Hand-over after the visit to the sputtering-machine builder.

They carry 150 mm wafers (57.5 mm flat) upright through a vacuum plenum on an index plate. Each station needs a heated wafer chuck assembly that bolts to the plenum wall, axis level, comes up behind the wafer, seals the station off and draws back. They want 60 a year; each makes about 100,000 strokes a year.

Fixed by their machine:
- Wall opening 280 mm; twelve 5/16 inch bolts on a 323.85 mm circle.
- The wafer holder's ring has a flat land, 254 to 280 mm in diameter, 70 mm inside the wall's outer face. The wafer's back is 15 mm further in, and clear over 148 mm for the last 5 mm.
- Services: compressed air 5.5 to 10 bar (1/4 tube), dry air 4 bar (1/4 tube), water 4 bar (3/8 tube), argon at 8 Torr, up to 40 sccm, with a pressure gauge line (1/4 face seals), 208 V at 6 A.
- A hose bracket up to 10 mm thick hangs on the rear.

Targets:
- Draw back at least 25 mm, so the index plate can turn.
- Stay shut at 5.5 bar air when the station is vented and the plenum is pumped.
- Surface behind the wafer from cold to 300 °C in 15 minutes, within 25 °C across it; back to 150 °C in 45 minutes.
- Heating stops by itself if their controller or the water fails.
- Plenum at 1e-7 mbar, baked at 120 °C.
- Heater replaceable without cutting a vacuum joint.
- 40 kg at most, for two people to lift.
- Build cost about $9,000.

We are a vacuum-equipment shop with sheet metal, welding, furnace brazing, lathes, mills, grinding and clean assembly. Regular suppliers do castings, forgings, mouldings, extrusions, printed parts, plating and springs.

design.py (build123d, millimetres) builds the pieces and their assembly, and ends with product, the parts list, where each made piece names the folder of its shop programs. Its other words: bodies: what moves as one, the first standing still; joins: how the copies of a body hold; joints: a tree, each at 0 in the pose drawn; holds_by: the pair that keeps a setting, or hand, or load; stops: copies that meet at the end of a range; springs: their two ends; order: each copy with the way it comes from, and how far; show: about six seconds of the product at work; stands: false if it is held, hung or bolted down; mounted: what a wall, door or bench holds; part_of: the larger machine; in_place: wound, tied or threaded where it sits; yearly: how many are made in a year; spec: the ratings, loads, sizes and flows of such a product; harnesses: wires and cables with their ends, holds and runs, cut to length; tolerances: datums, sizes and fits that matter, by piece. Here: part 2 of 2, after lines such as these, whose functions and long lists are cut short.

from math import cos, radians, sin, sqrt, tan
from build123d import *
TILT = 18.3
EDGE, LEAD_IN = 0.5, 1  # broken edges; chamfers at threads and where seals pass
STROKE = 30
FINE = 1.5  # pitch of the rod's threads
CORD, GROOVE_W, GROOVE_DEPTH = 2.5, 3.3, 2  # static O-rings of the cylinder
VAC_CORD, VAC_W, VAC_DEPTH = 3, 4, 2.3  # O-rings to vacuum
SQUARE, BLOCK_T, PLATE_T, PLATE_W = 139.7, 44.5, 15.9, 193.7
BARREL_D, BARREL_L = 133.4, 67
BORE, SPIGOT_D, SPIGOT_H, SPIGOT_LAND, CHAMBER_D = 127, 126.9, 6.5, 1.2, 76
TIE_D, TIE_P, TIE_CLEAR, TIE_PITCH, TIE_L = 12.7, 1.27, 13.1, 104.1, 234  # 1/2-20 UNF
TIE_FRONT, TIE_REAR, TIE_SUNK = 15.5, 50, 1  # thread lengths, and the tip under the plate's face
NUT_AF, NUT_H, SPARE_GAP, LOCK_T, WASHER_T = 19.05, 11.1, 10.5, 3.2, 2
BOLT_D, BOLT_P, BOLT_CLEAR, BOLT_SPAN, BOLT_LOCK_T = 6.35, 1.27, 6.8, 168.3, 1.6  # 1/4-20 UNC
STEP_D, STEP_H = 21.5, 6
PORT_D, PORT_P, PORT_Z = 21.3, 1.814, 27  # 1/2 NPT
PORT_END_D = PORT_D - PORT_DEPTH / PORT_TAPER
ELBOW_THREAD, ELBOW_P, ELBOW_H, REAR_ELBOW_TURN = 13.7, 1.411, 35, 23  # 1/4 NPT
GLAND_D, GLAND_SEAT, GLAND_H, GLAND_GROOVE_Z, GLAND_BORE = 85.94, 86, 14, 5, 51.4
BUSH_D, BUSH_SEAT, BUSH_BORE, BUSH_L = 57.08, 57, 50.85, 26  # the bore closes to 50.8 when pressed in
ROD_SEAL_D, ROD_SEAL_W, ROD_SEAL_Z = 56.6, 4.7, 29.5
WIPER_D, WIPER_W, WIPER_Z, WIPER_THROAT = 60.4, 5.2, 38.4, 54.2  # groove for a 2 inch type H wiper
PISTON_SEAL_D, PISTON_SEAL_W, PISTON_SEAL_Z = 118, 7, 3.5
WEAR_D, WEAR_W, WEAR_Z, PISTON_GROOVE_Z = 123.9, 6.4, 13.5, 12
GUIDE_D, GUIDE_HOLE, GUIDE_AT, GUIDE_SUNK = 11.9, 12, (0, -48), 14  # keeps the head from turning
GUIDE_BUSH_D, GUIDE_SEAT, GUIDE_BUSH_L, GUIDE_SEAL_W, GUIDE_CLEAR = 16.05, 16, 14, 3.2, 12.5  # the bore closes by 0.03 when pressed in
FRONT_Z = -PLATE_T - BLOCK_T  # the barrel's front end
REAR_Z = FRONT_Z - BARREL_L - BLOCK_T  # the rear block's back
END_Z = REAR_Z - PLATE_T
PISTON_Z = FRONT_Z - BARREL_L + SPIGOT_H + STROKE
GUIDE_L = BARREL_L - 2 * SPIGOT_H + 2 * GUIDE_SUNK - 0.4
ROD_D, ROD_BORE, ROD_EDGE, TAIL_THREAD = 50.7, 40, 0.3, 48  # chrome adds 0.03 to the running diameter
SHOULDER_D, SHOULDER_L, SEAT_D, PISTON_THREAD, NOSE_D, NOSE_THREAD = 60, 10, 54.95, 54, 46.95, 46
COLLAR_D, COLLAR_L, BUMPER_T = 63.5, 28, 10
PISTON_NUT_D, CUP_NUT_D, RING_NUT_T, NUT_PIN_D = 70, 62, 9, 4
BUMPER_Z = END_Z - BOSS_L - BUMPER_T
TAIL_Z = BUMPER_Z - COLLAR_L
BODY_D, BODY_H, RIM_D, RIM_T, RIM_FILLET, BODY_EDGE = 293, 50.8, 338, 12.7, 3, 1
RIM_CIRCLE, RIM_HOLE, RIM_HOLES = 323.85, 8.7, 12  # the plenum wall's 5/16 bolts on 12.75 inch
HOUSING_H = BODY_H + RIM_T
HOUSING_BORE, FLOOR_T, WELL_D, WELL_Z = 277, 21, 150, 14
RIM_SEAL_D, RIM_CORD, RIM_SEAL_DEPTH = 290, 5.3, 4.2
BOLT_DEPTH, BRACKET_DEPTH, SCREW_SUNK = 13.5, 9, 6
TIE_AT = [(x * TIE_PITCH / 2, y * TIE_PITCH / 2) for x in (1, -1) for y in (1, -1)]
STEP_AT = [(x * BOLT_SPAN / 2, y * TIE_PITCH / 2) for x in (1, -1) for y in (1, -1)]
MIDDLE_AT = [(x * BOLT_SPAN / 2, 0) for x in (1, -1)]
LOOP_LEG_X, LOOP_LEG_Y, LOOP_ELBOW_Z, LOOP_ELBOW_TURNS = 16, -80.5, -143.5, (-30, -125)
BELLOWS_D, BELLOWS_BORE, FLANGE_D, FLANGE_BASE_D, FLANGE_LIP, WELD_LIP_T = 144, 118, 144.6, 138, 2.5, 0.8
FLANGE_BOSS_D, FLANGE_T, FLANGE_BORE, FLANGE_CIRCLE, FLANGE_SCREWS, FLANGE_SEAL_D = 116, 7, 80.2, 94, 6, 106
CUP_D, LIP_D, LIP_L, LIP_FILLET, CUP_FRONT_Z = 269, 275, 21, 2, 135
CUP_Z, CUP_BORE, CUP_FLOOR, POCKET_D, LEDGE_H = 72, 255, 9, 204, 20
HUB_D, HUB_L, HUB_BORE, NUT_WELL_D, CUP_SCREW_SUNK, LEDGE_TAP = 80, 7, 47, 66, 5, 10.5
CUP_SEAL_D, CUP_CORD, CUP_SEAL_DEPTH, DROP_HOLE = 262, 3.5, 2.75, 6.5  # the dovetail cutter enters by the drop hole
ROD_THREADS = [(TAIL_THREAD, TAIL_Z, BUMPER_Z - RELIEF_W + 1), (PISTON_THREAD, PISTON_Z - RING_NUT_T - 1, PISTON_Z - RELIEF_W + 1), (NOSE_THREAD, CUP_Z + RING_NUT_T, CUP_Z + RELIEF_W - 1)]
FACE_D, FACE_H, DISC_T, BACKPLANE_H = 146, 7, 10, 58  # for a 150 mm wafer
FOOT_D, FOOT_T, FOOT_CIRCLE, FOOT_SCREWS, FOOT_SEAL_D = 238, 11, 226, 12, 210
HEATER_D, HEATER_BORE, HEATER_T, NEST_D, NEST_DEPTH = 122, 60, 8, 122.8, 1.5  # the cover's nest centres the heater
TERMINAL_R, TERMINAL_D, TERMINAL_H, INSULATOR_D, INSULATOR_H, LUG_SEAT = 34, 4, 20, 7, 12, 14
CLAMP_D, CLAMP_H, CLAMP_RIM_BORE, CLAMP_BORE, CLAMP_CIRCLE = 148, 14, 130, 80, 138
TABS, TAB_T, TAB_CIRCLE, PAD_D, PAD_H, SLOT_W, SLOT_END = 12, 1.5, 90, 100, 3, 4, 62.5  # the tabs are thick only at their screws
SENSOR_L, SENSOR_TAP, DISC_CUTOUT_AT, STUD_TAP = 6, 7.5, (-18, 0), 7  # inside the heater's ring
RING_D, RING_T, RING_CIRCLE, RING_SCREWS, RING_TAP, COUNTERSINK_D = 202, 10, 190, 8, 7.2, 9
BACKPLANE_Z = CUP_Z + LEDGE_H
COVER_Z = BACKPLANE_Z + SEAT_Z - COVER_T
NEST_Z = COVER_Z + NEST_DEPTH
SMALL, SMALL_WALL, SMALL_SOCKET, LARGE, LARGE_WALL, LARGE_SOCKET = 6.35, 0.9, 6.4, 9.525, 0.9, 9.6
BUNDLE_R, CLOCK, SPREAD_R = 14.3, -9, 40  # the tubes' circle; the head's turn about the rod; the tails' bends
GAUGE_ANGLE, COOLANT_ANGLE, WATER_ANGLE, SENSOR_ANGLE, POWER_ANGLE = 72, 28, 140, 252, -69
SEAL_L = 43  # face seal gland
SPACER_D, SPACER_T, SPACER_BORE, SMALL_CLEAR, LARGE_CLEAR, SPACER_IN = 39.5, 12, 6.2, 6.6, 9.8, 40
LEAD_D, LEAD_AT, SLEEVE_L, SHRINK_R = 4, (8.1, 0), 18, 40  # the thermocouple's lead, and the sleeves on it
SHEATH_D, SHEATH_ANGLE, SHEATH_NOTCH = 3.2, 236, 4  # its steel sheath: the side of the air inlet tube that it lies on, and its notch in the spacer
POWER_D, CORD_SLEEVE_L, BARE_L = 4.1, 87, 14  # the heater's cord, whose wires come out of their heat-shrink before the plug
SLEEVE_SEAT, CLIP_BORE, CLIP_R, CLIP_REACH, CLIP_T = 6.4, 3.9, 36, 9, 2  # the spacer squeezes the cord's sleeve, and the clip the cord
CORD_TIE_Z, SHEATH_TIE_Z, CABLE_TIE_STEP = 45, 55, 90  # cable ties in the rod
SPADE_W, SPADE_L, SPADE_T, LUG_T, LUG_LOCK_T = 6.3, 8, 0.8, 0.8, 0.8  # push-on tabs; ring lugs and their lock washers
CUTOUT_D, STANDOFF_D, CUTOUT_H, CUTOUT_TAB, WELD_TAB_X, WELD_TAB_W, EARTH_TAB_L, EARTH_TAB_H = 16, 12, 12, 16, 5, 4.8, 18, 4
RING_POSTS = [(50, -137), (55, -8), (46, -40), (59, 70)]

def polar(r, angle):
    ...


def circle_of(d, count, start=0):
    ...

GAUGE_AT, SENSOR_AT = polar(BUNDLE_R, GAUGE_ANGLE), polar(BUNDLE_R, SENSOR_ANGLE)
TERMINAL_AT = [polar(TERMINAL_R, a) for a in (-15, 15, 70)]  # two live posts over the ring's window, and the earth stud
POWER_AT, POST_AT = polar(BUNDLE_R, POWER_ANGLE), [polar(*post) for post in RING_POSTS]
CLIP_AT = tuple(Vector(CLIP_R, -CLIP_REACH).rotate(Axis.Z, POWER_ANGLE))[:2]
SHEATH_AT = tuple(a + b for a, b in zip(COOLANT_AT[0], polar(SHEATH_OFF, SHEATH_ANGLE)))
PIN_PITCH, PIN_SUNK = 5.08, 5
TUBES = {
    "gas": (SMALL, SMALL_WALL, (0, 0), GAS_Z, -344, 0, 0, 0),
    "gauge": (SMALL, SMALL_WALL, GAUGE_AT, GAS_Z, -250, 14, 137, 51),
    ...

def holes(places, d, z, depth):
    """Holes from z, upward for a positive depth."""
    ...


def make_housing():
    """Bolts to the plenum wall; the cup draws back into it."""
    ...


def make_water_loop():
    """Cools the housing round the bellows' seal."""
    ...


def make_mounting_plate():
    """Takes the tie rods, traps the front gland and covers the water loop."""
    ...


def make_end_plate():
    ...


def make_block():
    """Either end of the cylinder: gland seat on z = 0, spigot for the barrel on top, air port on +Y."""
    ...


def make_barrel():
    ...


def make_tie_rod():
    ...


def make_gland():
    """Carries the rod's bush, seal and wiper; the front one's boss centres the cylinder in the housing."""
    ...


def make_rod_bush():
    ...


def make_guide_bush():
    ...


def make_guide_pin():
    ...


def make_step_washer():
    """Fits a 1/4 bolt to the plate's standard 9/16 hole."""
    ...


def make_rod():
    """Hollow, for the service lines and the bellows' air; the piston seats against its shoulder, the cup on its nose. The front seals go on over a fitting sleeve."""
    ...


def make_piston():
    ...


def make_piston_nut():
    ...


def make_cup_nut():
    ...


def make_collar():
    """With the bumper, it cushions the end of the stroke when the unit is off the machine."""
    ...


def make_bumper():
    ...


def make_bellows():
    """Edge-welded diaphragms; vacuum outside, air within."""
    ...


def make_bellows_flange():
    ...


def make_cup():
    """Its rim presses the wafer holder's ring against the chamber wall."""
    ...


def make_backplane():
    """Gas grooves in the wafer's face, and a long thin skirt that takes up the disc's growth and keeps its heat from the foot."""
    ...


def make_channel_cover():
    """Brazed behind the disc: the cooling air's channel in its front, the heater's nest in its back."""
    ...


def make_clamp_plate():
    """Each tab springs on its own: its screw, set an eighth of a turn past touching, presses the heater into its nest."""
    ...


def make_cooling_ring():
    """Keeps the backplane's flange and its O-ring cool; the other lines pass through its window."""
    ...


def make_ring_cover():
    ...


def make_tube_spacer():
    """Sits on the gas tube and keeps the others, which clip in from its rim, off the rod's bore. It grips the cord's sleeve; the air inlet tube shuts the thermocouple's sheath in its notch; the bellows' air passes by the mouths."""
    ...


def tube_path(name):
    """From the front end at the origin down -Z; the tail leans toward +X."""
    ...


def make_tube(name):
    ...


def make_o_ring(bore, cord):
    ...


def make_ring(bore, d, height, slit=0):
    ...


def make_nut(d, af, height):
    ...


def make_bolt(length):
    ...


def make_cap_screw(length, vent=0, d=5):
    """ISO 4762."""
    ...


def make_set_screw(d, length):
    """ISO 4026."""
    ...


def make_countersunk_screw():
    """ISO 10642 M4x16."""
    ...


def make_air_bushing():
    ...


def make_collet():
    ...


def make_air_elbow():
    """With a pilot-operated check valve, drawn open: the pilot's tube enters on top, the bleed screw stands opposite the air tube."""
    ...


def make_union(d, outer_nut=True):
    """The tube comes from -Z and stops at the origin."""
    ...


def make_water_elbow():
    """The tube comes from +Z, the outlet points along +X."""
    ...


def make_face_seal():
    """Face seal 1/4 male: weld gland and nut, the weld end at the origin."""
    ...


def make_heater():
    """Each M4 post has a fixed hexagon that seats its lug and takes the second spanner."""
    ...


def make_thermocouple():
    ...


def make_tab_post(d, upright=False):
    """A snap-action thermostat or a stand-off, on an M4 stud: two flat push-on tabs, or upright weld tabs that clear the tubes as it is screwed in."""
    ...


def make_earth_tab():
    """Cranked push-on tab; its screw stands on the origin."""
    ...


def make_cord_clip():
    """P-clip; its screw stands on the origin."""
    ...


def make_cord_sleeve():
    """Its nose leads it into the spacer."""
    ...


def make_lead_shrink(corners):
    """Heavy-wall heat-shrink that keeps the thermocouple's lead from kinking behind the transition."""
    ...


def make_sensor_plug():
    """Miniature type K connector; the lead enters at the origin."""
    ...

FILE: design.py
def make_power_plug():
    """The leads enter at the origin; a sprung ear stands on each side."""
    low = (Align.CENTER, Align.CENTER, Align.MIN)
    with BuildPart() as plug:
        Box(15, 8.5, 14, align=low)
        with Locations((0, 0, 13)):
            Box(17, 11.5, 17, align=low)
        with BuildSketch(Plane.XZ):
            Polygon((8, 21), (9.6, 21), (9.6, 12), (11.6, 12), (11.6, 14), (10.8, 14), (10.8, 22), (8, 25), align=None)
            mirror(about=Plane.YZ)
        extrude(amount=3, both=True)
        with Locations((0, 0, 17)):
            Box(14.4, 8.4, 13, align=low, mode=Mode.SUBTRACT)
            with GridLocations(PIN_PITCH, 0, 3, 1):
                Cylinder(1.05, 10, align=low)
        holes([(k * PIN_PITCH, 0) for k in (-1, 0, 1)], 3.6, 0, PIN_SUNK)
    return plug.part


# Places
UNIT = Plane((0, 0, RIM_D / 2 * cos(radians(TILT)) - (BODY_H + EDGE) * sin(radians(TILT))), x_dir=(0, 1, 0), z_dir=(cos(radians(TILT)), 0, sin(radians(TILT)))).location
HEAD = UNIT * Rot(Z=CLOCK)
FLIP = Rot(Y=180)


def at(z, xy=(0, 0), frame=UNIT):
    return frame * Pos(*xy, z)


def point(place, *xyz):
    return list((place * Pos(*xyz)).position)


def way(place, *xyz):
    return list((place * Pos(*xyz)).position - place.position)


def tube_place(name):
    _, _, xy, front, _, _, lean, _ = TUBES[name]
    return at(front, xy, HEAD) * Rot(Z=lean)


def tube_end(name):
    return tube_place(name) * Pos(tube_path(name) @ 1) * Rot(Y=180 - TUBES[name][5])


BLOCKS = [at(-PLATE_T) * FLIP, at(REAR_Z)]
GLANDS = [place * Pos(Z=GLAND_H) * FLIP for place in BLOCKS]
PORTS = [at(z, (0, SQUARE / 2)) * Rot(X=-90) for z in (-PLATE_T - PORT_Z, REAR_Z + PORT_Z)]
AIR_ELBOWS = [PORTS[0], PORTS[1] * Rot(Z=REAR_ELBOW_TURN)]
COLLETS = [place * Pos(25, 0, ELBOW_H) * Rot(Y=90) for place in AIR_ELBOWS]
WATER_ELBOWS = [at(LOOP_ELBOW_Z, (x, LOOP_LEG_Y)) * Rot(Z=turn) for x, turn in zip((LOOP_LEG_X, -LOOP_LEG_X), LOOP_ELBOW_TURNS)]
FLANGES = [at(WELL_Z), at(CUP_Z) * FLIP]
SPARE_Z = END_Z - NUT_H - SPARE_GAP  # the spare nuts are loose until they clamp a bracket of the machine
HEATER_Z, CLAMP_Z, SPACER_Z = NEST_Z - HEATER_T, COVER_Z - CLAMP_H, TAIL_Z + SPACER_IN
SENSOR, DISC_CUTOUT = at(NEST_Z, SENSOR_AT, HEAD) * FLIP, at(NEST_Z, DISC_CUTOUT_AT, HEAD) * FLIP
CUTOUT, STANDOFF, EARTH, EARTH_TAB = [at(BACKPLANE_Z, polar(r, angle), HEAD) * Rot(Z=angle + 90) for r, angle in RING_POSTS]
CLIP = at(BACKPLANE_Z, CLIP_AT, HEAD) * Rot(Z=POWER_ANGLE)
TERMINALS = [at(HEATER_Z - LUG_SEAT, xy, HEAD) * FLIP for xy in TERMINAL_AT]
SET_SCREW = at(TAIL_Z + COLLAR_L / 2, (0, -TAIL_THREAD / 2 - 6)) * Rot(X=90)
POWER_PLUG = Pos(point(UNIT, 17, -34, -286)) * Rot(Z=-25) * Rot(Y=98) * Rot(Z=90)
SENSOR_PLUG = at(-380, (24, 19)) * Rot(X=-77) * Rot(Z=-97)
TRANSITION = at(TAIL_Z - 2, LEAD_AT, HEAD) * FLIP
CORD_SLEEVE = at(SPACER_Z + SPACER_T, POWER_AT, HEAD) * FLIP
MARKER = at(-346, (15, -5)) * Rot(Y=165)
SHRINK = TRANSITION * Pos(Z=SLEEVE_L)
SHRINK_PATH = [(0, 0, 0), (0, 0, 25), *[tuple(point(SHRINK.inverse() * MARKER, 0, 0, z)) for z in (-12, -2)]]

if __name__ == "__main__":
    block, gland, rod_bush, tie_rod, step_washer, flange = make_block(), make_gland(), make_rod_bush(), make_tie_rod(), make_step_washer(), make_bellows_flange()
    tie_nut, long_bolt, short_bolt, collet = make_nut(TIE_D, NUT_AF, NUT_H), make_bolt(34.9), make_bolt(28.6), make_collet()
    tie_lock, bolt_lock = make_ring(13, 22, LOCK_T, 1), make_ring(6.6, 12.4, BOLT_LOCK_T, 0.6)
    bushing, air_elbow, water_elbow, small_union, face_seal = make_air_bushing(), make_air_elbow(), make_water_elbow(), make_union(SMALL), make_face_seal()
    assembly = Compound(children=[
        UNIT * make_housing(),  # Housing-1
        at(HOUSING_H - RIM_SEAL_DEPTH + RIM_CORD / 2) * make_o_ring(RIM_SEAL_D, RIM_CORD),  # Rim seal-1
        UNIT * make_water_loop(),  # Water loop-1
        *[place * water_elbow for place in WATER_ELBOWS],  # Water elbow
        at(-PLATE_T) * make_mounting_plate(),  # Mounting plate-1
        *[at(-PLATE_T, xy) * step_washer for xy in STEP_AT],  # Step washer
        *[at(-PLATE_T - STEP_H * (xy in STEP_AT), xy) * FLIP * bolt_lock for xy in STEP_AT + MIDDLE_AT],  # Bolt lock washer
        *[at(-PLATE_T - STEP_H - BOLT_LOCK_T, xy) * FLIP * long_bolt for xy in STEP_AT],  # Long bolt
        *[at(-PLATE_T - BOLT_LOCK_T, xy) * FLIP * short_bolt for xy in MIDDLE_AT],  # Short bolt
        *[place * block for place in BLOCKS],  # Cylinder block
        *[place * Pos(Z=BLOCK_T + SPIGOT_LAND + GROOVE_W / 2) * make_o_ring(BORE - 2 * GROOVE_DEPTH, CORD) for place in BLOCKS],  # Barrel seal
        at(FRONT_Z - BARREL_L) * make_barrel(),  # Barrel-1
        at(END_Z) * make_end_plate(),  # End plate-1
        *[place * gland for place in GLANDS],  # Gland
        *[place * rod_bush for place in GLANDS],  # Rod bush
        *[place * Pos(Z=GLAND_GROOVE_Z + GROOVE_W / 2) * make_o_ring(GLAND_SEAT - 2 * GROOVE_DEPTH, CORD) for place in GLANDS],  # Gland seal
        *[place * Pos(Z=ROD_SEAL_Z + ROD_SEAL_W / 2) * make_o_ring(50, 3.5) for place in GLANDS],  # Rod seal
        *[place * Pos(Z=WIPER_Z) * make_ring(50.2, WIPER_D, WIPER_W) for place in GLANDS],  # Wiper
        at(FRONT_Z - (BARREL_L + GUIDE_L) / 2, GUIDE_AT) * make_guide_pin(),  # Guide pin-1
        *[at(-TIE_SUNK - TIE_L, xy) * tie_rod for xy in TIE_AT],  # Tie rod
        *[at(END_Z - NUT_H, xy) * tie_nut for xy in TIE_AT],  # Tie nut
        *[at(SPARE_Z + LOCK_T, xy) * make_ring(13.5, 27, WASHER_T) for xy in TIE_AT[:2]],  # Bracket washer
        *[at(SPARE_Z, xy) * tie_lock for xy in TIE_AT],  # Bracket lock washer
        *[at(SPARE_Z - NUT_H, xy) * tie_nut for xy in TIE_AT],  # Bracket nut
        *[place * bushing for place in PORTS],  # Air bushing
        AIR_ELBOWS[0] * air_elbow,  # Return elbow-1
        COLLETS[0] * collet,  # Return collet-1
        AIR_ELBOWS[1] * air_elbow,  # Clamp elbow-1
        COLLETS[1] * collet,  # Clamp collet-1
        *[place * flange for place in FLANGES],  # Bellows flange
        *[place * Pos(Z=VAC_DEPTH - VAC_CORD / 2) * make_o_ring(FLANGE_SEAL_D, VAC_CORD) for place in FLANGES],  # Flange seal
        at(WELL_Z + FLANGE_LIP) * make_bellows(),  # Bellows-1
        *[at(SCREW_SUNK, xy) * FLIP * make_cap_screw(16) for xy in circle_of(FLANGE_CIRCLE, FLANGE_SCREWS)],  # Housing screw
        UNIT * make_rod(),  # Rod-1
        at(PISTON_Z) * make_piston(),  # Piston-1
        at(PISTON_Z + PISTON_SEAL_Z + PISTON_SEAL_W / 2) * make_o_ring(PISTON_SEAL_D, 5.3),  # Piston seal-1
        at(PISTON_Z + WEAR_Z + 0.05) * make_ring(WEAR_D, WEAR_D + 3, WEAR_W - 0.1, 2),  # Wear ring-1
        at(PISTON_Z + PISTON_GROOVE_Z + GROOVE_W / 2) * make_o_ring(54, CORD),  # Seat seal-1
        at(PISTON_Z, GUIDE_AT) * make_guide_bush(),  # Guide bush-1
        at(PISTON_Z + GUIDE_BUSH_L + GUIDE_SEAL_W / 2, GUIDE_AT) * make_o_ring(11.6, 2.4),  # Guide seal-1
        at(PISTON_Z) * FLIP * make_piston_nut(),  # Piston nut-1
        at(BUMPER_Z) * make_bumper(),  # Bumper-1
        at(TAIL_Z) * make_collar(),  # Collar-1
        SET_SCREW * make_set_screw(5, 6),  # Collar screw-1
        at(CUP_Z) * make_cup(),  # Cup-1
        at(CUP_FRONT_Z - CUP_SEAL_DEPTH + CUP_CORD / 2) * make_o_ring(CUP_SEAL_D, CUP_CORD),  # Cup seal-1
        at(CUP_Z) * make_cup_nut(),  # Cup nut-1
        *[at(CUP_Z + CUP_FLOOR - CUP_SCREW_SUNK, xy) * make_cap_screw(10) for xy in circle_of(FLANGE_CIRCLE, FLANGE_SCREWS)],  # Cup screw
        at(BACKPLANE_Z, frame=HEAD) * make_backplane(),  # Backplane-1
        at(BACKPLANE_Z + VAC_DEPTH - VAC_CORD / 2) * make_o_ring(FOOT_SEAL_D, VAC_CORD),  # Backplane seal-1
        *[at(BACKPLANE_Z + FOOT_T, xy, HEAD) * make_cap_screw(20, 1.2) for xy in circle_of(FOOT_CIRCLE, FOOT_SCREWS)],  # Vented screw
        at(COVER_Z, frame=HEAD) * make_channel_cover(),  # Channel cover-1
        at(HEATER_Z, frame=HEAD) * make_heater(),  # Heater-1
        *[at(HEATER_Z, xy, HEAD) * FLIP * make_ring(TERMINAL_D, INSULATOR_D, INSULATOR_H) for xy in TERMINAL_AT[:2]],  # Terminal insulator
        *[place * Pos(Z=LUG_T) * make_ring(4.1, 7.6, LUG_LOCK_T, 0.4) for place in (*TERMINALS, EARTH, EARTH_TAB)],  # Terminal lock washer
        *[place * Pos(Z=LUG_T + LUG_LOCK_T) * make_nut(TERMINAL_D, 7, 3.2) for place in TERMINALS],  # Terminal nut
        SENSOR * make_thermocouple(),  # Thermocouple-1
        DISC_CUTOUT * make_tab_post(CUTOUT_D, upright=True),  # Disc cut-out-1
        at(CLAMP_Z, frame=HEAD) * make_clamp_plate(),  # Clamp plate-1
        *[at(CLAMP_Z + PAD_H, xy, HEAD) * FLIP * make_cap_screw(20) for xy in circle_of(CLAMP_CIRCLE, TABS)],  # Clamp screw
        *[at(HEATER_Z - 8, xy, HEAD) * FLIP * make_set_screw(4, 8) for xy in circle_of(TAB_CIRCLE, TABS)],  # Pressure screw
        at(BACKPLANE_Z - RING_T, frame=HEAD) * make_cooling_ring(),  # Cooling ring-1
        at(BACKPLANE_Z - RING_T, frame=HEAD) * make_ring_cover(),  # Ring cover-1
        *[at(BACKPLANE_Z - RING_T, xy, HEAD) * FLIP * make_countersunk_screw() for xy in circle_of(RING_CIRCLE, RING_SCREWS)],  # Ring screw
        CUTOUT * make_tab_post(CUTOUT_D),  # Thermal cut-out-1
        STANDOFF * make_tab_post(STANDOFF_D),  # Stand-off terminal-1
        EARTH_TAB * make_earth_tab(),  # Earth tab-1
        *[place * Pos(Z=LUG_T + LUG_LOCK_T) * make_cap_screw(8, d=4) for place in (EARTH, EARTH_TAB)],  # Earth screw
        CLIP * make_cord_clip(),  # Cord clip-1
        CLIP * Pos(Z=CLIP_T) * make_cap_screw(8, d=3),  # Clip screw-1
        tube_place("gas") * make_tube("gas"),  # Gas tube-1
        tube_place("gauge") * make_tube("gauge"),  # Gauge tube-1
        tube_place("coolant in") * make_tube("coolant in"),  # Coolant inlet tube-1
        tube_place("coolant out") * make_tube("coolant out"),  # Coolant outlet tube-1
        tube_place("water in") * make_tube("water in"),  # Water inlet tube-1
        tube_place("water out") * make_tube("water out"),  # Water outlet tube-1
        at(SPACER_Z, frame=HEAD) * make_tube_spacer(),  # Tube spacer-1
        *[tube_end(name) * face_seal for name in ("gas", "gauge")],  # Face seal
        *[tube_end(name) * small_union for name in ("coolant in", "coolant out")],  # Coolant union
        tube_end("water in") * make_union(LARGE, outer_nut=False),  # Water inlet union-1
        tube_end("water out") * make_union(LARGE),  # Water outlet union-1
        POWER_PLUG * make_power_plug(),  # Power plug-1
        SENSOR_PLUG * make_sensor_plug(),  # Sensor plug-1
        TRANSITION * make_ring(LEAD_D, 8.5, SLEEVE_L),  # Lead sleeve-1
        SHRINK * make_lead_shrink(SHRINK_PATH),  # Lead shrink sleeve-1
        MARKER * make_ring(LEAD_D, 7.5, SLEEVE_L),  # Cable tag-1
        CORD_SLEEVE * make_cord_sleeve(),  # Cord sleeve-1
    ])

AHEAD, BACK, UP = way(UNIT, 0, 0, 1), way(UNIT, 0, 0, -1), way(UNIT, 0, 1, 0)
AL, SS, SS_FREE, SS_CLEAN, COPPER, BRONZE = "aluminium 6061-T6", "stainless steel 304", "stainless steel 303", "stainless steel 316L", "copper OFHC", "bronze CuSn12"


def copies(name, count):
    return [f"{name}-{k + 1}" for k in range(count)]


def thread(male, d, pitch, start, end, xy=(0, 0)):
    return {"male": male, "d": d, "pitch": pitch, "from": [*xy, start], "to": [*xy, end]}


def made(folder, material, finish, **more):
    return {"folder": folder, "material": material, "finish": finish, **more}


def bought(name, material="stainless steel 316", finish="stainless steel", **more):
    return {"bought": name, "material": material, "finish": finish, **more}


def o_ring(bore, cord):
    """FKM in the cylinder too: it grows hot when the housing is baked."""
    return bought(f"ORING {bore:g}x{cord:g}", "rubber FKM", "black rubber")


def put(names, toward, travel=60, **more):
    return {"put": [names] if isinstance(names, str) else names, "from": toward, "travel": travel, **more}


def gland_steps(k, inward, outward):
    return {"group": f"gland {k}", "steps": [{"put": [f"Gland-{k}"]}, put(f"Rod seal-{k}", outward), put(f"Wiper-{k}", outward), put(f"Rod bush-{k}", inward), put(f"Gland seal-{k}", inward)]}


def block_steps(k, inward):
    return {"group": f"block {k}", "steps": [{"put": [f"Cylinder block-{k}"]}, put(f"Barrel seal-{k}", inward)]}


def mouth(name, depth):
    return point(tube_end(name), 0, 0, depth)


def wire_end(copy, by, place, xyz, out, **more):
    return {"on": copy, "by": by, "at": point(place, *xyz), "out": way(place, *out), **more}


def lug(copy, seat, angle):
    return {"on": copy, "by": "ring M4 nickel, uninsulated", "at": point(seat, 0, 0, 0), "out": way(HEAD, *polar(1, angle), 0), "row": way(seat, 0, 0, 1)}


def push_on(copy, post, side, reach=CUTOUT_TAB, height=CUTOUT_H):
    return wire_end(copy, "spade 6.3 nickel-plated steel, uninsulated", post, (side * (reach - 3), 0, height + SPADE_T / 2), (side, 0, 0), row=way(post, 0, 1, 0))


def weld_tab(side):
    return wire_end("Disc cut-out-1", "weld", DISC_CUTOUT, (side * WELD_TAB_X, side * WELD_TAB_W / 2, CUTOUT_H + SPADE_L - 2), (0, side, 0))


def free_plug(copy, by, place, **more):
    """It goes on once its lead is through the rod, and mates with the machine's."""
    return wire_end(copy, by, place, (0, 0, 0), (0, 0, -1), drawn=copy, after=copy, fitted_in_place=True, **more)


def hold(place, z=0, **how):
    return {**how, "at": point(place, 0, 0, z), "along": way(place, 0, 0, 1)}


def cable_ties(tube, xy, first_z, count):
    """PEEK ties, heads inward, closed before the chuck goes into the rod."""
    return {f"tie {k + 1}": hold(at(first_z, xy, HEAD) * FLIP, k * CABLE_TIE_STEP, tie=tube, after="Tube spacer-1") for k in range(count)}


def tie_to_tie(ties):
    return [step for name in ties for step in (CABLE_TIE_STEP, name)][1:]


def over_ring(*stations):
    """Points by radius, angle and height over the cooling ring."""
    return [point(HEAD, *polar(r, angle), BACKPLANE_Z + height) for r, angle, height in stations]


def dressed(*via, **more):
    return {"via": list(via), "dressed": True, **more}


# All the wiring rides with the head, so the stroke flexes none of it; the machine's cables take the stroke behind the two plugs.
# The current runs L1, ring cut-out, disc cut-out, heater, stand-off, L2.
VOLTS, WATTS = 208, 1000
AMPS, LINK_WIRE, CORD_WIRE = round(WATTS / VOLTS, 1), "AWG18 nickel-clad copper, mica-glass 450 C", "AWG18 PTFE 600 V"
# The hot side. Three links lie in loops, so that they can be pushed on while the cooling ring is held off
HEATER_LINKS = {
    "name": "Heater links", "after": "Pressure screw-1",
    "ends": {"post 1": lug("Heater-1", TERMINALS[0], 225), "post 2": lug("Heater-1", TERMINALS[1], 105), "earth stud": lug("Heater-1", TERMINALS[2], 160),
             "disc in": weld_tab(1), "disc out": weld_tab(-1), "cut-out": push_on("Thermal cut-out-1", CUTOUT, -1),
             "stand-off": push_on("Stand-off terminal-1", STANDOFF, 1), "earth tab": push_on("Earth tab-1", EARTH_TAB, 1, EARTH_TAB_L, EARTH_TAB_H)},
    "runs": [dressed("disc in", 92, *over_ring((28, 147, 18), (42, 144, 14), (57, 151, 12), (63, 166, 12), (62, 181, 12)), "cut-out"),
             dressed("disc out", 60, *over_ring((22, 233, 18), (28, 262, 16), (30, 301, 16)), "post 1"),
             dressed("post 2", 80, *over_ring((45, 56, 15), (57, 58, 13), (67, 48, 12), (66, 35, 12)), "stand-off"),
             dressed("earth stud", 88, *over_ring((46, 124, 14), (58, 132, 11), (68, 124, 7), (66, 106, 5)), "earth tab")],
    "wires": [["L1 ring", "cut-out.1", "disc in.1", f"{LINK_WIRE} white", AMPS], ["L1 disc", "disc out.1", "post 1.1", f"{LINK_WIRE} white", AMPS],
              ["L2", "post 2.1", "stand-off.1", f"{LINK_WIRE} white", AMPS], ["PE", "earth stud.1", "earth tab.1", f"{LINK_WIRE} green-yellow"]],
}
# The cold side ends on the water-cooled ring: PTFE sleeving in the rod, FKM heat-shrink outside. The earth wire has the most slack behind the clip
CORD_TIES = cable_ties("Gas tube-1", polar((SMALL + POWER_D) / 2, POWER_ANGLE), CORD_TIE_Z, 3)
CORD_LOOP = [point(CORD_SLEEVE, 0, 0, CORD_SLEEVE_L + 8), *[point(UNIT, *xyz) for xyz in ((1, -11, -315), (1, -11, -332), (13, -16, -344), (28, -23, -339), (33, -29, -322))]]
HEATER_CORD = {
    "name": "Heater cord", "after": "Cord clip-1",
    "ends": {"plug": free_plug("Power plug-1", "Mate-N-Lok 3", POWER_PLUG, pins={str(k + 2): point(POWER_PLUG, k * PIN_PITCH, 0, 0) for k in (-1, 0, 1)}),
             "cut-out": push_on("Thermal cut-out-1", CUTOUT, 1), "stand-off": push_on("Stand-off terminal-1", STANDOFF, -1), "earth": lug("Earth screw-1", EARTH, -60)},
    "holds": {"clip": hold(CLIP * Pos(0, CLIP_REACH, (POWER_D + CLIP_T) / 2) * Rot(Y=-90), by="Cord clip-1"), **CORD_TIES,
              "sleeve": hold(CORD_SLEEVE, SPACER_T / 2, by="Cord sleeve-1", after="Cord sleeve-1"), "shrink end": hold(POWER_PLUG * Pos(0, -2.5, -BARE_L) * Rot(X=-20))},
    "runs": [["clip", 62, *over_ring((54, -74, 4), (62, -88, 9)), "cut-out"], ["clip", 62, *over_ring((54, -67, 4), (66, -54, 9)), "stand-off"],
             ["clip", 60, *over_ring((56, -68, 3), (66, -60, 3), (65, -49, 2)), "earth"],
             {"via": ["clip", 74, *over_ring((18, POWER_ANGLE, 0), (10, POWER_ANGLE, -10)), *tie_to_tie(CORD_TIES), 62, "sleeve"], "cover": "white sleeve"},
             dressed("sleeve", 213, *CORD_LOOP, "shrink end", cover="grey shrink"), ["shrink end", BARE_L + 0.5, "plug"]],
    "wires": [["L1", "plug.1", "cut-out.1", f"{CORD_WIRE} white", AMPS], ["PE", "plug.2", "earth.1", f"{CORD_WIRE} green-yellow"], ["L2", "plug.3", "stand-off.1", f"{CORD_WIRE} white", AMPS]],
}
# The thermocouple comes with its sheath, transition and lead. The earthed steel sheath screens the pair from the cord.
SHEATH_TIES, TYPE_K = cable_ties("Coolant inlet tube-1", SHEATH_AT, SHEATH_TIE_Z, 4), [["TC+", "1", "1", "yellow", 0], ["TC-", "2", "2", "red", 0]]

SENSOR_LEAD = {
    "name": "Thermocouple lead", "after": "Thermocouple-1",
    "ends": {"sensor": wire_end("Thermocouple-1", "lead", SENSOR, (0, 0, 10), (0, 0, 1)),
             "sheath end": wire_end("Lead sleeve-1", "lead", TRANSITION, (0, 0, 0), (0, 0, -1), after="Lead sleeve-1"),
             "lead start": wire_end("Lead sleeve-1", "lead", SHRINK, (0, 0, 0), (0, 0, 1), after="Lead sleeve-1"), "plug": free_plug("Sensor plug-1", "screw", SENSOR_PLUG)},
    "holds": SHEATH_TIES,
    "runs": [["sensor", 71, *over_ring((10, -85, 13), (7.5, -35, -3)), *tie_to_tie(SHEATH_TIES), 29, "sheath end"],
             dressed("lead start", 138, *[point(SHRINK, *xyz) for xyz in SHRINK_PATH[1:3]], point(MARKER, 0, 0, 40), "plug")],
    "cables": [{"kind": "2x0.2 type K grey mineral-insulated cable", "d": SHEATH_D, "from": "sensor", "to": "sheath end", "cores": TYPE_K},
               {"kind": "2x0.2 type K grey thermocouple cable", "d": LEAD_D, "from": "lead start", "to": "plug", "cores": TYPE_K}],
}
ENDS = {"Face seal-1": "gas", "Face seal-2": "gauge", "Coolant union-1": "coolant in", "Coolant union-2": "coolant out", "Water inlet union-1": "water in", "Water outlet union-1": "water out"}
TUBE_COPIES = ["Gas tube-1", "Gauge tube-1", "Coolant inlet tube-1", "Coolant outlet tube-1", "Water inlet tube-1", "Water outlet tube-1"]
HEATER = f"sheathed ring heater {VOLTS} V {WATTS} W"
POTTED_JOINT = "thermocouple transition sleeve with heat-shrink relief"
AIR_ELBOW = "push-in elbow 1/4 NPT x 1/4 tube with pilot-operated check valve, 5/32 pilot and bleed screw, FKM seals, 10 bar, {} collet"

product = {
    "name": "Heated 150 mm plenum wafer chuck assembly",
    "yearly": 60,
    "part_of": "sputtering machine",
    "stands": False,
    "mounted": ["Housing-1"],
    "pieces": {
        "Housing": made("housing", AL, "aluminium"),
        "Water loop": made("water_loop", "copper", "copper"),
        "Mounting plate": made("mounting_plate", AL, "aluminium", threads=[thread(False, TIE_D, TIE_P, 0, PLATE_T, xy) for xy in TIE_AT]),
        "Step washer": made("step_washer", AL, "aluminium"),
        "Cylinder block": made("cylinder_block", AL, "aluminium"),
        "Barrel": made("barrel", AL, "aluminium"),
        "End plate": made("end_plate", AL, "aluminium"),
        "Gland": made("gland", AL, "aluminium"),
        "Rod bush": made("rod_bush", BRONZE, "bronze"),
        "Guide pin": made("guide_pin", SS_FREE, "stainless steel"),
        "Tie rod": made("tie_rod", SS_FREE, "stainless steel", threads=[thread(True, TIE_D, TIE_P, 0, TIE_REAR), thread(True, TIE_D, TIE_P, TIE_L, TIE_L - TIE_FRONT)]),
        "Bellows flange": made("bellows_flange", SS_CLEAN, "stainless steel"),
        "Bellows": made("bellows", SS_CLEAN, "stainless steel"),
        "Rod": made("rod", SS, "stainless steel", threads=[thread(True, d, FINE, start, end) for d, start, end in ROD_THREADS]),
        "Piston": made("piston", AL, "aluminium"),
        "Guide bush": made("guide_bush", BRONZE, "bronze"),
        "Piston nut": made("piston_nut", SS_FREE, "stainless steel", threads=[thread(False, PISTON_THREAD, FINE, 0, RING_NUT_T)]),
        "Bumper": made("bumper", "rubber PU", "black rubber"),
        "Collar": made("collar", AL, "aluminium", threads=[thread(False, TAIL_THREAD, FINE, 0, COLLAR_L)]),
        "Cup": made("cup", SS, "stainless steel"),
        "Cup nut": made("cup_nut", SS_FREE, "stainless steel", threads=[thread(False, NOSE_THREAD, FINE, 0, RING_NUT_T)]),
        "Backplane": made("backplane", SS_CLEAN, "stainless steel"),
        "Channel cover": made("channel_cover", SS_CLEAN, "stainless steel"),
        "Clamp plate": made("clamp_plate", SS, "stainless steel"),
        "Cooling ring": made("cooling_ring", COPPER, "nickel"),
        "Ring cover": made("ring_cover", COPPER, "nickel"),
        "Gas tube": made("gas_tube", SS_CLEAN, "stainless steel"),
        # The outer tubes go through the rod straight; their tails are spread afterwards, to make room for the fittings.
        "Gauge tube": made("gauge_tube", SS_CLEAN, "stainless steel", set=True),
        "Coolant inlet tube": made("coolant_inlet_tube", SS_CLEAN, "stainless steel", set=True),
        "Coolant outlet tube": made("coolant_outlet_tube", SS_CLEAN, "stainless steel", set=True),
        "Water inlet tube": made("water_inlet_tube", "copper", "copper", set=True),
        "Water outlet tube": made("water_outlet_tube", "copper", "copper", set=True),
        "Tube spacer": made("tube_spacer", "PTFE", "white plastic"),
        "Rim seal": o_ring(RIM_SEAL_D, RIM_CORD),
        "Cup seal": o_ring(CUP_SEAL_D, CUP_CORD),
        "Backplane seal": o_ring(FOOT_SEAL_D, VAC_CORD),
        "Flange seal": o_ring(FLANGE_SEAL_D, VAC_CORD),
        "Barrel seal": o_ring(BORE - 2 * GROOVE_DEPTH, CORD),
        "Gland seal": o_ring(GLAND_SEAT - 2 * GROOVE_DEPTH, CORD),
        "Rod seal": o_ring(50, 3.5),
        "Piston seal": o_ring(PISTON_SEAL_D, 5.3),
        "Seat seal": o_ring(54, CORD),
        "Guide seal": o_ring(11.6, 2.4),
        "Wiper": bought("rod wiper 2 inch", "rubber FKM", "black rubber"),
        "Wear ring": bought("guide strip 6.3 x 1.5", "PTFE", "brown plastic", flexible=True),
        "Housing screw": {"bought": "ISO4762 M5x16", "finish": "stainless steel"},
        "Cup screw": {"bought": "ISO4762 M5x10", "finish": "stainless steel"},
        "Clamp screw": {"bought": "ISO4762 M5x20", "finish": "stainless steel"},
        "Pressure screw": {"bought": "ISO4026 M4x8", "finish": "stainless steel"},
        "Collar screw": bought("brass-tipped set screw M5 x 6", threads=[thread(True, 5, 0.8, 0, -6)]),  # the soft tip spares the rod's thread
        "Clip screw": {"bought": "ISO4762 M3x8", "finish": "stainless steel"},
        "Ring screw": {"bought": "ISO10642 M4x16", "finish": "stainless steel"},
        "Vented screw": bought("vented socket cap screw M5 x 20", threads=[thread(True, 5, 0.8, 0, -20)]),
        "Long bolt": bought("hex bolt 1/4-20 x 1-3/8", threads=[thread(True, BOLT_D, BOLT_P, 0, -34.9)]),
        "Short bolt": bought("hex bolt 1/4-20 x 1-1/8", threads=[thread(True, BOLT_D, BOLT_P, 0, -28.6)]),
        "Bolt lock washer": bought("split lock washer 1/4"),
        "Tie nut": bought("hex nut 1/2-20", threads=[thread(False, TIE_D, TIE_P, 0, NUT_H)]),
        "Bracket nut": bought("hex nut 1/2-20 UNF", threads=[thread(False, TIE_D, TIE_P, 0, NUT_H)]),
        "Bracket lock washer": bought("split lock washer 1/2"),
        "Bracket washer": bought("flat washer 1/2"),
        "Air bushing": bought("hex bushing 1/2 NPT x 1/4 NPT", "brass C360", "brass", threads=[thread(True, PORT_END_D, PORT_P, 10, -9), thread(False, ELBOW_THREAD, ELBOW_P, 16, 4)]),
        "Return elbow": bought(AIR_ELBOW.format("blue"), "brass CW617N", "brass", threads=[thread(True, ELBOW_THREAD, ELBOW_P, 17, 7)]),
        "Return collet": bought(AIR_ELBOW.format("blue"), "acetal (POM)", "#2a5db0 plastic"),
        "Clamp elbow": bought(AIR_ELBOW.format("red"), "brass CW617N", "brass", threads=[thread(True, ELBOW_THREAD, ELBOW_P, 17, 7)]),
        "Clamp collet": bought(AIR_ELBOW.format("red"), "acetal (POM)", "#c23a50 plastic"),
        "Water elbow": bought("compression elbow 3/8"),
        "Water inlet union": bought("compression union 3/8, one nut"),
        "Water outlet union": bought("compression union 3/8"),
        "Coolant union": bought("compression union 1/4"),
        "Face seal": bought("face seal 1/4 weld gland with male nut", SS_CLEAN, hosted=True, threads=[thread(True, 14.29, 1.411, SEAL_L - 4.8, SEAL_L - 15.7)]),
        # The heater's fuse and controller are the machine's. Two cut-outs lie in its line: the disc's opens if the control fails, the ring's if the water does.
        "Heater": bought(HEATER, SS, grams=400, threads=[thread(True, TERMINAL_D, 0.7, -TERMINAL_H, -LUG_SEAT, xy) for xy in TERMINAL_AT]),
        "Terminal insulator": bought(HEATER, "steatite", "white ceramic"),
        "Terminal lock washer": bought("split lock washer M4"),
        "Terminal nut": {"bought": "ISO4032 M4", "finish": "stainless steel"},
        "Earth screw": bought("brass socket cap screw M4 x 8", "brass C360", "nickel", threads=[thread(True, 4, 0.7, 0, -8)]),  # 1.2 Nm, as brazing leaves the ring soft
        "Earth tab": bought("earth tab 6.3 x 0.8, M4 hole", "brass C260", "nickel"),
        "Stand-off terminal": bought("ceramic stand-off terminal, double tab 6.3 x 0.8, 250 V 16 A, M4 stud", "steatite", "white ceramic", grams=6, threads=[thread(True, 4, 0.7, 0, -6)]),
        "Thermocouple": bought("screw-in thermocouple type K, ungrounded, M6 swivel nipple", threads=[thread(True, 6, 1, 0, -SENSOR_L)]),
        "Disc cut-out": bought("ceramic high-temperature thermostat, opens at 380 C, 250 V 10 A, M4 stud", "steatite", "white ceramic", grams=9, threads=[thread(True, 4, 0.7, 0, -6)]),
        "Thermal cut-out": bought("disc thermostat, opens at 150 C, 250 V 10 A, M4 stud", "steatite", "white ceramic", grams=9, threads=[thread(True, 4, 0.7, 0, -6)]),
        "Cord clip": bought("PTFE-lined P-clip 4 mm"),
        "Power plug": bought("connector, two poles and earth, 250 V 15 A", "PA6", "#9c3524 plastic", grams=5),
        "Lead sleeve": bought(POTTED_JOINT, "brass C260", "brass"),  # sold on the thermocouple's lead
        "Lead shrink sleeve": bought(POTTED_JOINT, "rubber FKM", "dark grey rubber"),
        "Cable tag": bought("heat-shrink cable marker", "PVC", "white plastic"),
        "Cord sleeve": bought("PTFE heat-shrink sleeve, lined", "PTFE", "white plastic"),  # shrunk on the cord: its strain relief, and its guard at the edge of the rod's bore
        "Sensor plug": bought("miniature thermocouple connector type K", "PA6", "#ecd92c plastic", grams=6),
    },
    # The bushes stay tight in their aluminium seats when the housing is baked; the piston's seal runs on a honed bore.
    "tolerances": {
        "Gland": {"features": [{"at": [0, 0, BUSH_L / 2], "d": BUSH_SEAT, "size": "JS7", "ra": 0.8}]},
        "Rod bush": {"features": [{"at": [0, 0, BUSH_L / 2], "d": d, "size": size, "ra": 0.8} for d, size in ((BUSH_D, "js7"), (BUSH_BORE, "JS7"))]},
        "Guide bush": {"features": [{"at": [0, 0, GUIDE_BUSH_L / 2], "d": GUIDE_BUSH_D, "size": "h7", "ra": 0.8}]},
        "Barrel": {"features": [{"at": [0, 0, BARREL_L / 2], "d": BORE, "size": "H8", "ra": 0.4}]},
    },
    "bodies": {
        "frame": ["Housing-1"],
        "head": ["Rod-1", "Piston-1", "Piston seal-1", "Wear ring-1", "Seat seal-1", "Guide bush-1", "Guide seal-1", "Piston nut-1", "Bumper-1", "Collar-1", "Collar screw-1",
                 "Bellows flange-2", "Flange seal-2", "Cup-1", "Cup seal-1", "Cup nut-1", "Backplane-1", "Backplane seal-1", "Channel cover-1", "Heater-1", "Thermocouple-1",
                 "Clamp plate-1", "Cooling ring-1", "Ring cover-1", "Thermal cut-out-1", "Cord clip-1", "Clip screw-1", "Power plug-1", "Sensor plug-1", "Lead sleeve-1", "Cable tag-1",
                 "Disc cut-out-1", "Tube spacer-1", "Cord sleeve-1", *copies("Terminal insulator", 2), *TUBE_COPIES, *ENDS, *copies("Cup screw", FLANGE_SCREWS),
                 "Lead shrink sleeve-1", "Stand-off terminal-1", "Earth tab-1", *copies("Earth screw", 2), *copies("Terminal lock washer", 5), *copies("Terminal nut", 3),
                 *copies("Vented screw", FOOT_SCREWS), *copies("Clamp screw", TABS), *copies("Pressure screw", TABS), *copies("Ring screw", RING_SCREWS)],
    },
    "joins": [
        ["Rod bush-1", "Gland-1", "press"], ["Rod bush-2", "Gland-2", "press"], ["Guide bush-1", "Piston-1", "press"], ["Tube spacer-1", "Gas tube-1", "press"],
        ["Cord sleeve-1", "Tube spacer-1", "press"],  # the cord goes in by the mouth, then its sleeve is pushed home
        ["Bumper-1", "Rod-1", "press"],  # stretched on by hand
        ["Piston nut-1", "Rod-1", "glue"], ["Cup nut-1", "Rod-1", "glue"],  # screwed tight, with threadlocker
        ["Water loop-1", "Housing-1", "glue"],  # bedded in thermal epoxy
        ["Bellows-1", "Bellows flange-1", "weld"],  # laser edge weld on the lip; the front flange, in the other body, is welded alike
        ["Channel cover-1", "Backplane-1", "braze"], ["Ring cover-1", "Cooling ring-1", "braze"],
        *[[tube, seat, "braze"] for tube, seat in zip(TUBE_COPIES, 2 * ["Backplane-1"] + 2 * ["Channel cover-1"] + 2 * ["Ring cover-1"])],
        *[[end, tube, "weld" if "seal" in end else "crimp"] for end, tube in zip(ENDS, TUBE_COPIES)],  # orbital welds; the nuts swage ferrules on
        *[[elbow, "Water loop-1", "crimp"] for elbow in copies("Water elbow", 2)],  # ferrules as above
    ],
    # The machine's air valve needs throttles. If the air fails, the elbows' check valves shut it in, or vacuum would move the head; each is piloted from the other line.
    # Air drives and holds the head both ways. Under full thrust the bumper lets it go on by OVERRUN
    "joints": [{"name": "stroke", "type": "slide", "on": "frame", "moves": "head", "at": point(UNIT, 0, 0, PISTON_Z), "axis": AHEAD, "range": [-STROKE, 0], "holds_by": "load"}],
    "stops": [{"joint": "stroke", "at": 0, "between": ["Bumper-1", "Gland-2"]}, {"joint": "stroke", "at": -STROKE, "between": ["Piston-1", "Cylinder block-2"]}],
    # The bellows is a seal that follows the stroke; it returns nothing
    "springs": [{"copy": "Bellows-1", "from": ["frame", point(UNIT, 0, 0, WELL_Z + FLANGE_LIP)], "to": ["head", point(UNIT, 0, 0, CUP_Z - FLANGE_LIP)]}],
    "harnesses": [HEATER_LINKS, HEATER_CORD, SENSOR_LEAD],
    "order": [
        gland_steps(1, BACK, AHEAD), gland_steps(2, AHEAD, BACK), block_steps(1, BACK), block_steps(2, AHEAD),
        {"group": "piston", "steps": [{"put": ["Piston-1"]}, put("Guide seal-1", BACK), put("Guide bush-1", BACK), put(["Seat seal-1", "Piston seal-1"], BACK), {"put": ["Wear ring-1"], "in_place": "wound"}]},
        {"group": "rod", "steps": [{"put": ["Rod-1"]}, put("@piston", BACK, 200), put("Piston nut-1", BACK, 200)]},
        {"group": "cylinder", "steps": [
            {"put": ["Mounting plate-1"]}, put("@gland 1", BACK), put("@block 1", BACK), put("Guide pin-1", BACK), put("@rod", BACK, 220), put("Barrel-1", BACK, 200),
            put("@block 2", BACK, 150), put("@gland 2", BACK, 120), put("End plate-1", BACK, 100), put(copies("Tie rod", 4), BACK, 250), put(copies("Tie nut", 4), BACK),
            put(copies("Air bushing", 2), UP), put(["Return elbow-1", "Return collet-1"], UP), put(["Clamp elbow-1", "Clamp collet-1"], UP)]},
        {"group": "bellows", "steps": [{"put": ["Bellows flange-1"]}, put("Bellows-1", AHEAD), put("Bellows flange-2", AHEAD), put("Flange seal-1", BACK), put("Flange seal-2", AHEAD)]},
        {"group": "cooling ring", "steps": [{"put": ["Cooling ring-1"]}, put("Ring cover-1", BACK), put(TUBE_COPIES[4:], BACK)]},
        {"group": "wired ring", "steps": [{"put": ["@cooling ring"]}, put(["Thermal cut-out-1", "Stand-off terminal-1", "Earth tab-1", "Cord clip-1"], AHEAD),
                                          put(copies("Terminal lock washer", 5)[3:], AHEAD), put([*copies("Earth screw", 2), "Clip screw-1"], AHEAD)]},
        {"group": "backplane", "steps": [{"put": ["Backplane-1"]}, put("Channel cover-1", BACK), put(TUBE_COPIES[:4], BACK)]},
        {"group": "chuck", "steps": [
            {"put": ["@backplane"]}, put("Disc cut-out-1", BACK), put("Thermocouple-1", BACK), put(["Heater-1", *copies("Terminal insulator", 2)], BACK, 550), put("Clamp plate-1", BACK, 550),
            put(copies("Clamp screw", TABS), BACK), put(copies("Pressure screw", TABS), BACK), put(copies("Terminal lock washer", 3), BACK), put(copies("Terminal nut", 3), BACK),
            put("@wired ring", BACK, 500), put(copies("Ring screw", RING_SCREWS), BACK), put("Backplane seal-1", BACK), put("Tube spacer-1", BACK, 160),
            put("Cord sleeve-1", BACK, 20), put(["Lead sleeve-1", "Lead shrink sleeve-1"], BACK, 120)]},
        {"put": ["Housing-1"]}, put("@bellows", AHEAD), put(copies("Housing screw", FLANGE_SCREWS), BACK), put("Water loop-1", BACK), put("@cylinder", BACK, 220),
        put(copies("Step washer", 4), BACK), put(copies("Bolt lock washer", 6), BACK), put(copies("Long bolt", 4) + copies("Short bolt", 2), BACK),
        put("Cup-1", AHEAD), put("Cup nut-1", AHEAD, 90), put(copies("Cup screw", FLANGE_SCREWS), AHEAD, 90),
        put("Bumper-1", BACK), put("Collar-1", BACK), put("Collar screw-1", way(UNIT, 0, -1, 0), 15),
        put("@chuck", AHEAD, 500), put(copies("Vented screw", FOOT_SCREWS), AHEAD, 80),
        *[put(end, way(tube_end(name), 0, 0, 1), 40) for end, name in ENDS.items()],
        put(copies("Water elbow", 2), BACK, 20), put(copies("Bracket washer", 2), BACK), put(copies("Bracket lock washer", 4), BACK), put(copies("Bracket nut", 4), BACK),
        put(["Rim seal-1", "Cup seal-1"], AHEAD, 100), put("Power plug-1", [0, 1, 0], 80), put("Cable tag-1", [0, 1, 0]), put("Sensor plug-1", [0, 0, 1]),
    ],
    "show": [{"move": {"stroke": -STROKE}, "seconds": 1.5}, {"move": {"stroke": 0}, "seconds": 1.5}, {"move": {"stroke": -STROKE}, "seconds": 1.5}, {"move": {"stroke": 0}, "seconds": 1.5}],
    "spec": {
        "wafer": 150, "mbar": 1e-7, "bake_c": 120, "bar": 5.5, "range_c": [20, 350], "volts": VOLTS, "watts": WATTS, "hot": {"Heater-1": 400}, "grams": 33800,
        "vacuum": ["Housing-1", "Bellows-1", "Bellows flange-1", "Bellows flange-2", "Cup-1", "Backplane-1",
                   "Rim seal-1", "Cup seal-1", "Backplane seal-1", *copies("Flange seal", 2), *copies("Vented screw", FOOT_SCREWS)],
        "wetted": ["Backplane-1", "Gas tube-1", "Gauge tube-1", "Face seal-1", "Face seal-2"], "meets": ["argon"],
        "mates": [["Backplane-1", "wafer chuck 150", point(UNIT, 0, 0, BACKPLANE_Z + BACKPLANE_H), AHEAD],
                  *[[end, "face seal 1/4 male", mouth(ENDS[end], SEAL_L), way(tube_end(ENDS[end]), 0, 0, 1)] for end in copies("Face seal", 2)],
                  ["Housing-1", f"PCD {RIM_CIRCLE}", point(UNIT, 0, 0, HOUSING_H), AHEAD]],
        "work": [{"drive": "stroke", "by": "fluid", "out": "stroke", "travel": STROKE, "newtons": 5000, "rated": 5790}],
        "loads": [{"in": "Barrel-1", "bar": 10}, {"on": "Cup-1", "newtons": 5790, "way": BACK}],
        "flows": [
            *[{"of": "air", "bar": 5.5, "in": point(elbow, 18, 0, ELBOW_H), "out": point(port, 0, 0, (CHAMBER_D - SQUARE) / 2 - 5), "bore": 4} for elbow, port in zip(AIR_ELBOWS, PORTS)],
            {"of": "argon", "bar": 0.011, "in": mouth("gas", SEAL_L - 2), "out": point(UNIT, 0, 0, BACKPLANE_Z + BACKPLANE_H - 3), "bore": 3},
            {"of": "air", "bar": 4, "in": mouth("coolant in", 10), "out": mouth("coolant out", 10), "bore": 4},  # dry air or nitrogen only: water would boil in the hot disc
            {"of": "water", "bar": 4, "in": mouth("water in", 10), "out": mouth("water out", 10), "bore": 3},
            {"of": "water", "bar": 4, "in": point(WATER_ELBOWS[0], 18, 0, 0), "out": point(WATER_ELBOWS[1], 18, 0, 0), "bore": 6},
        ],
    },
}
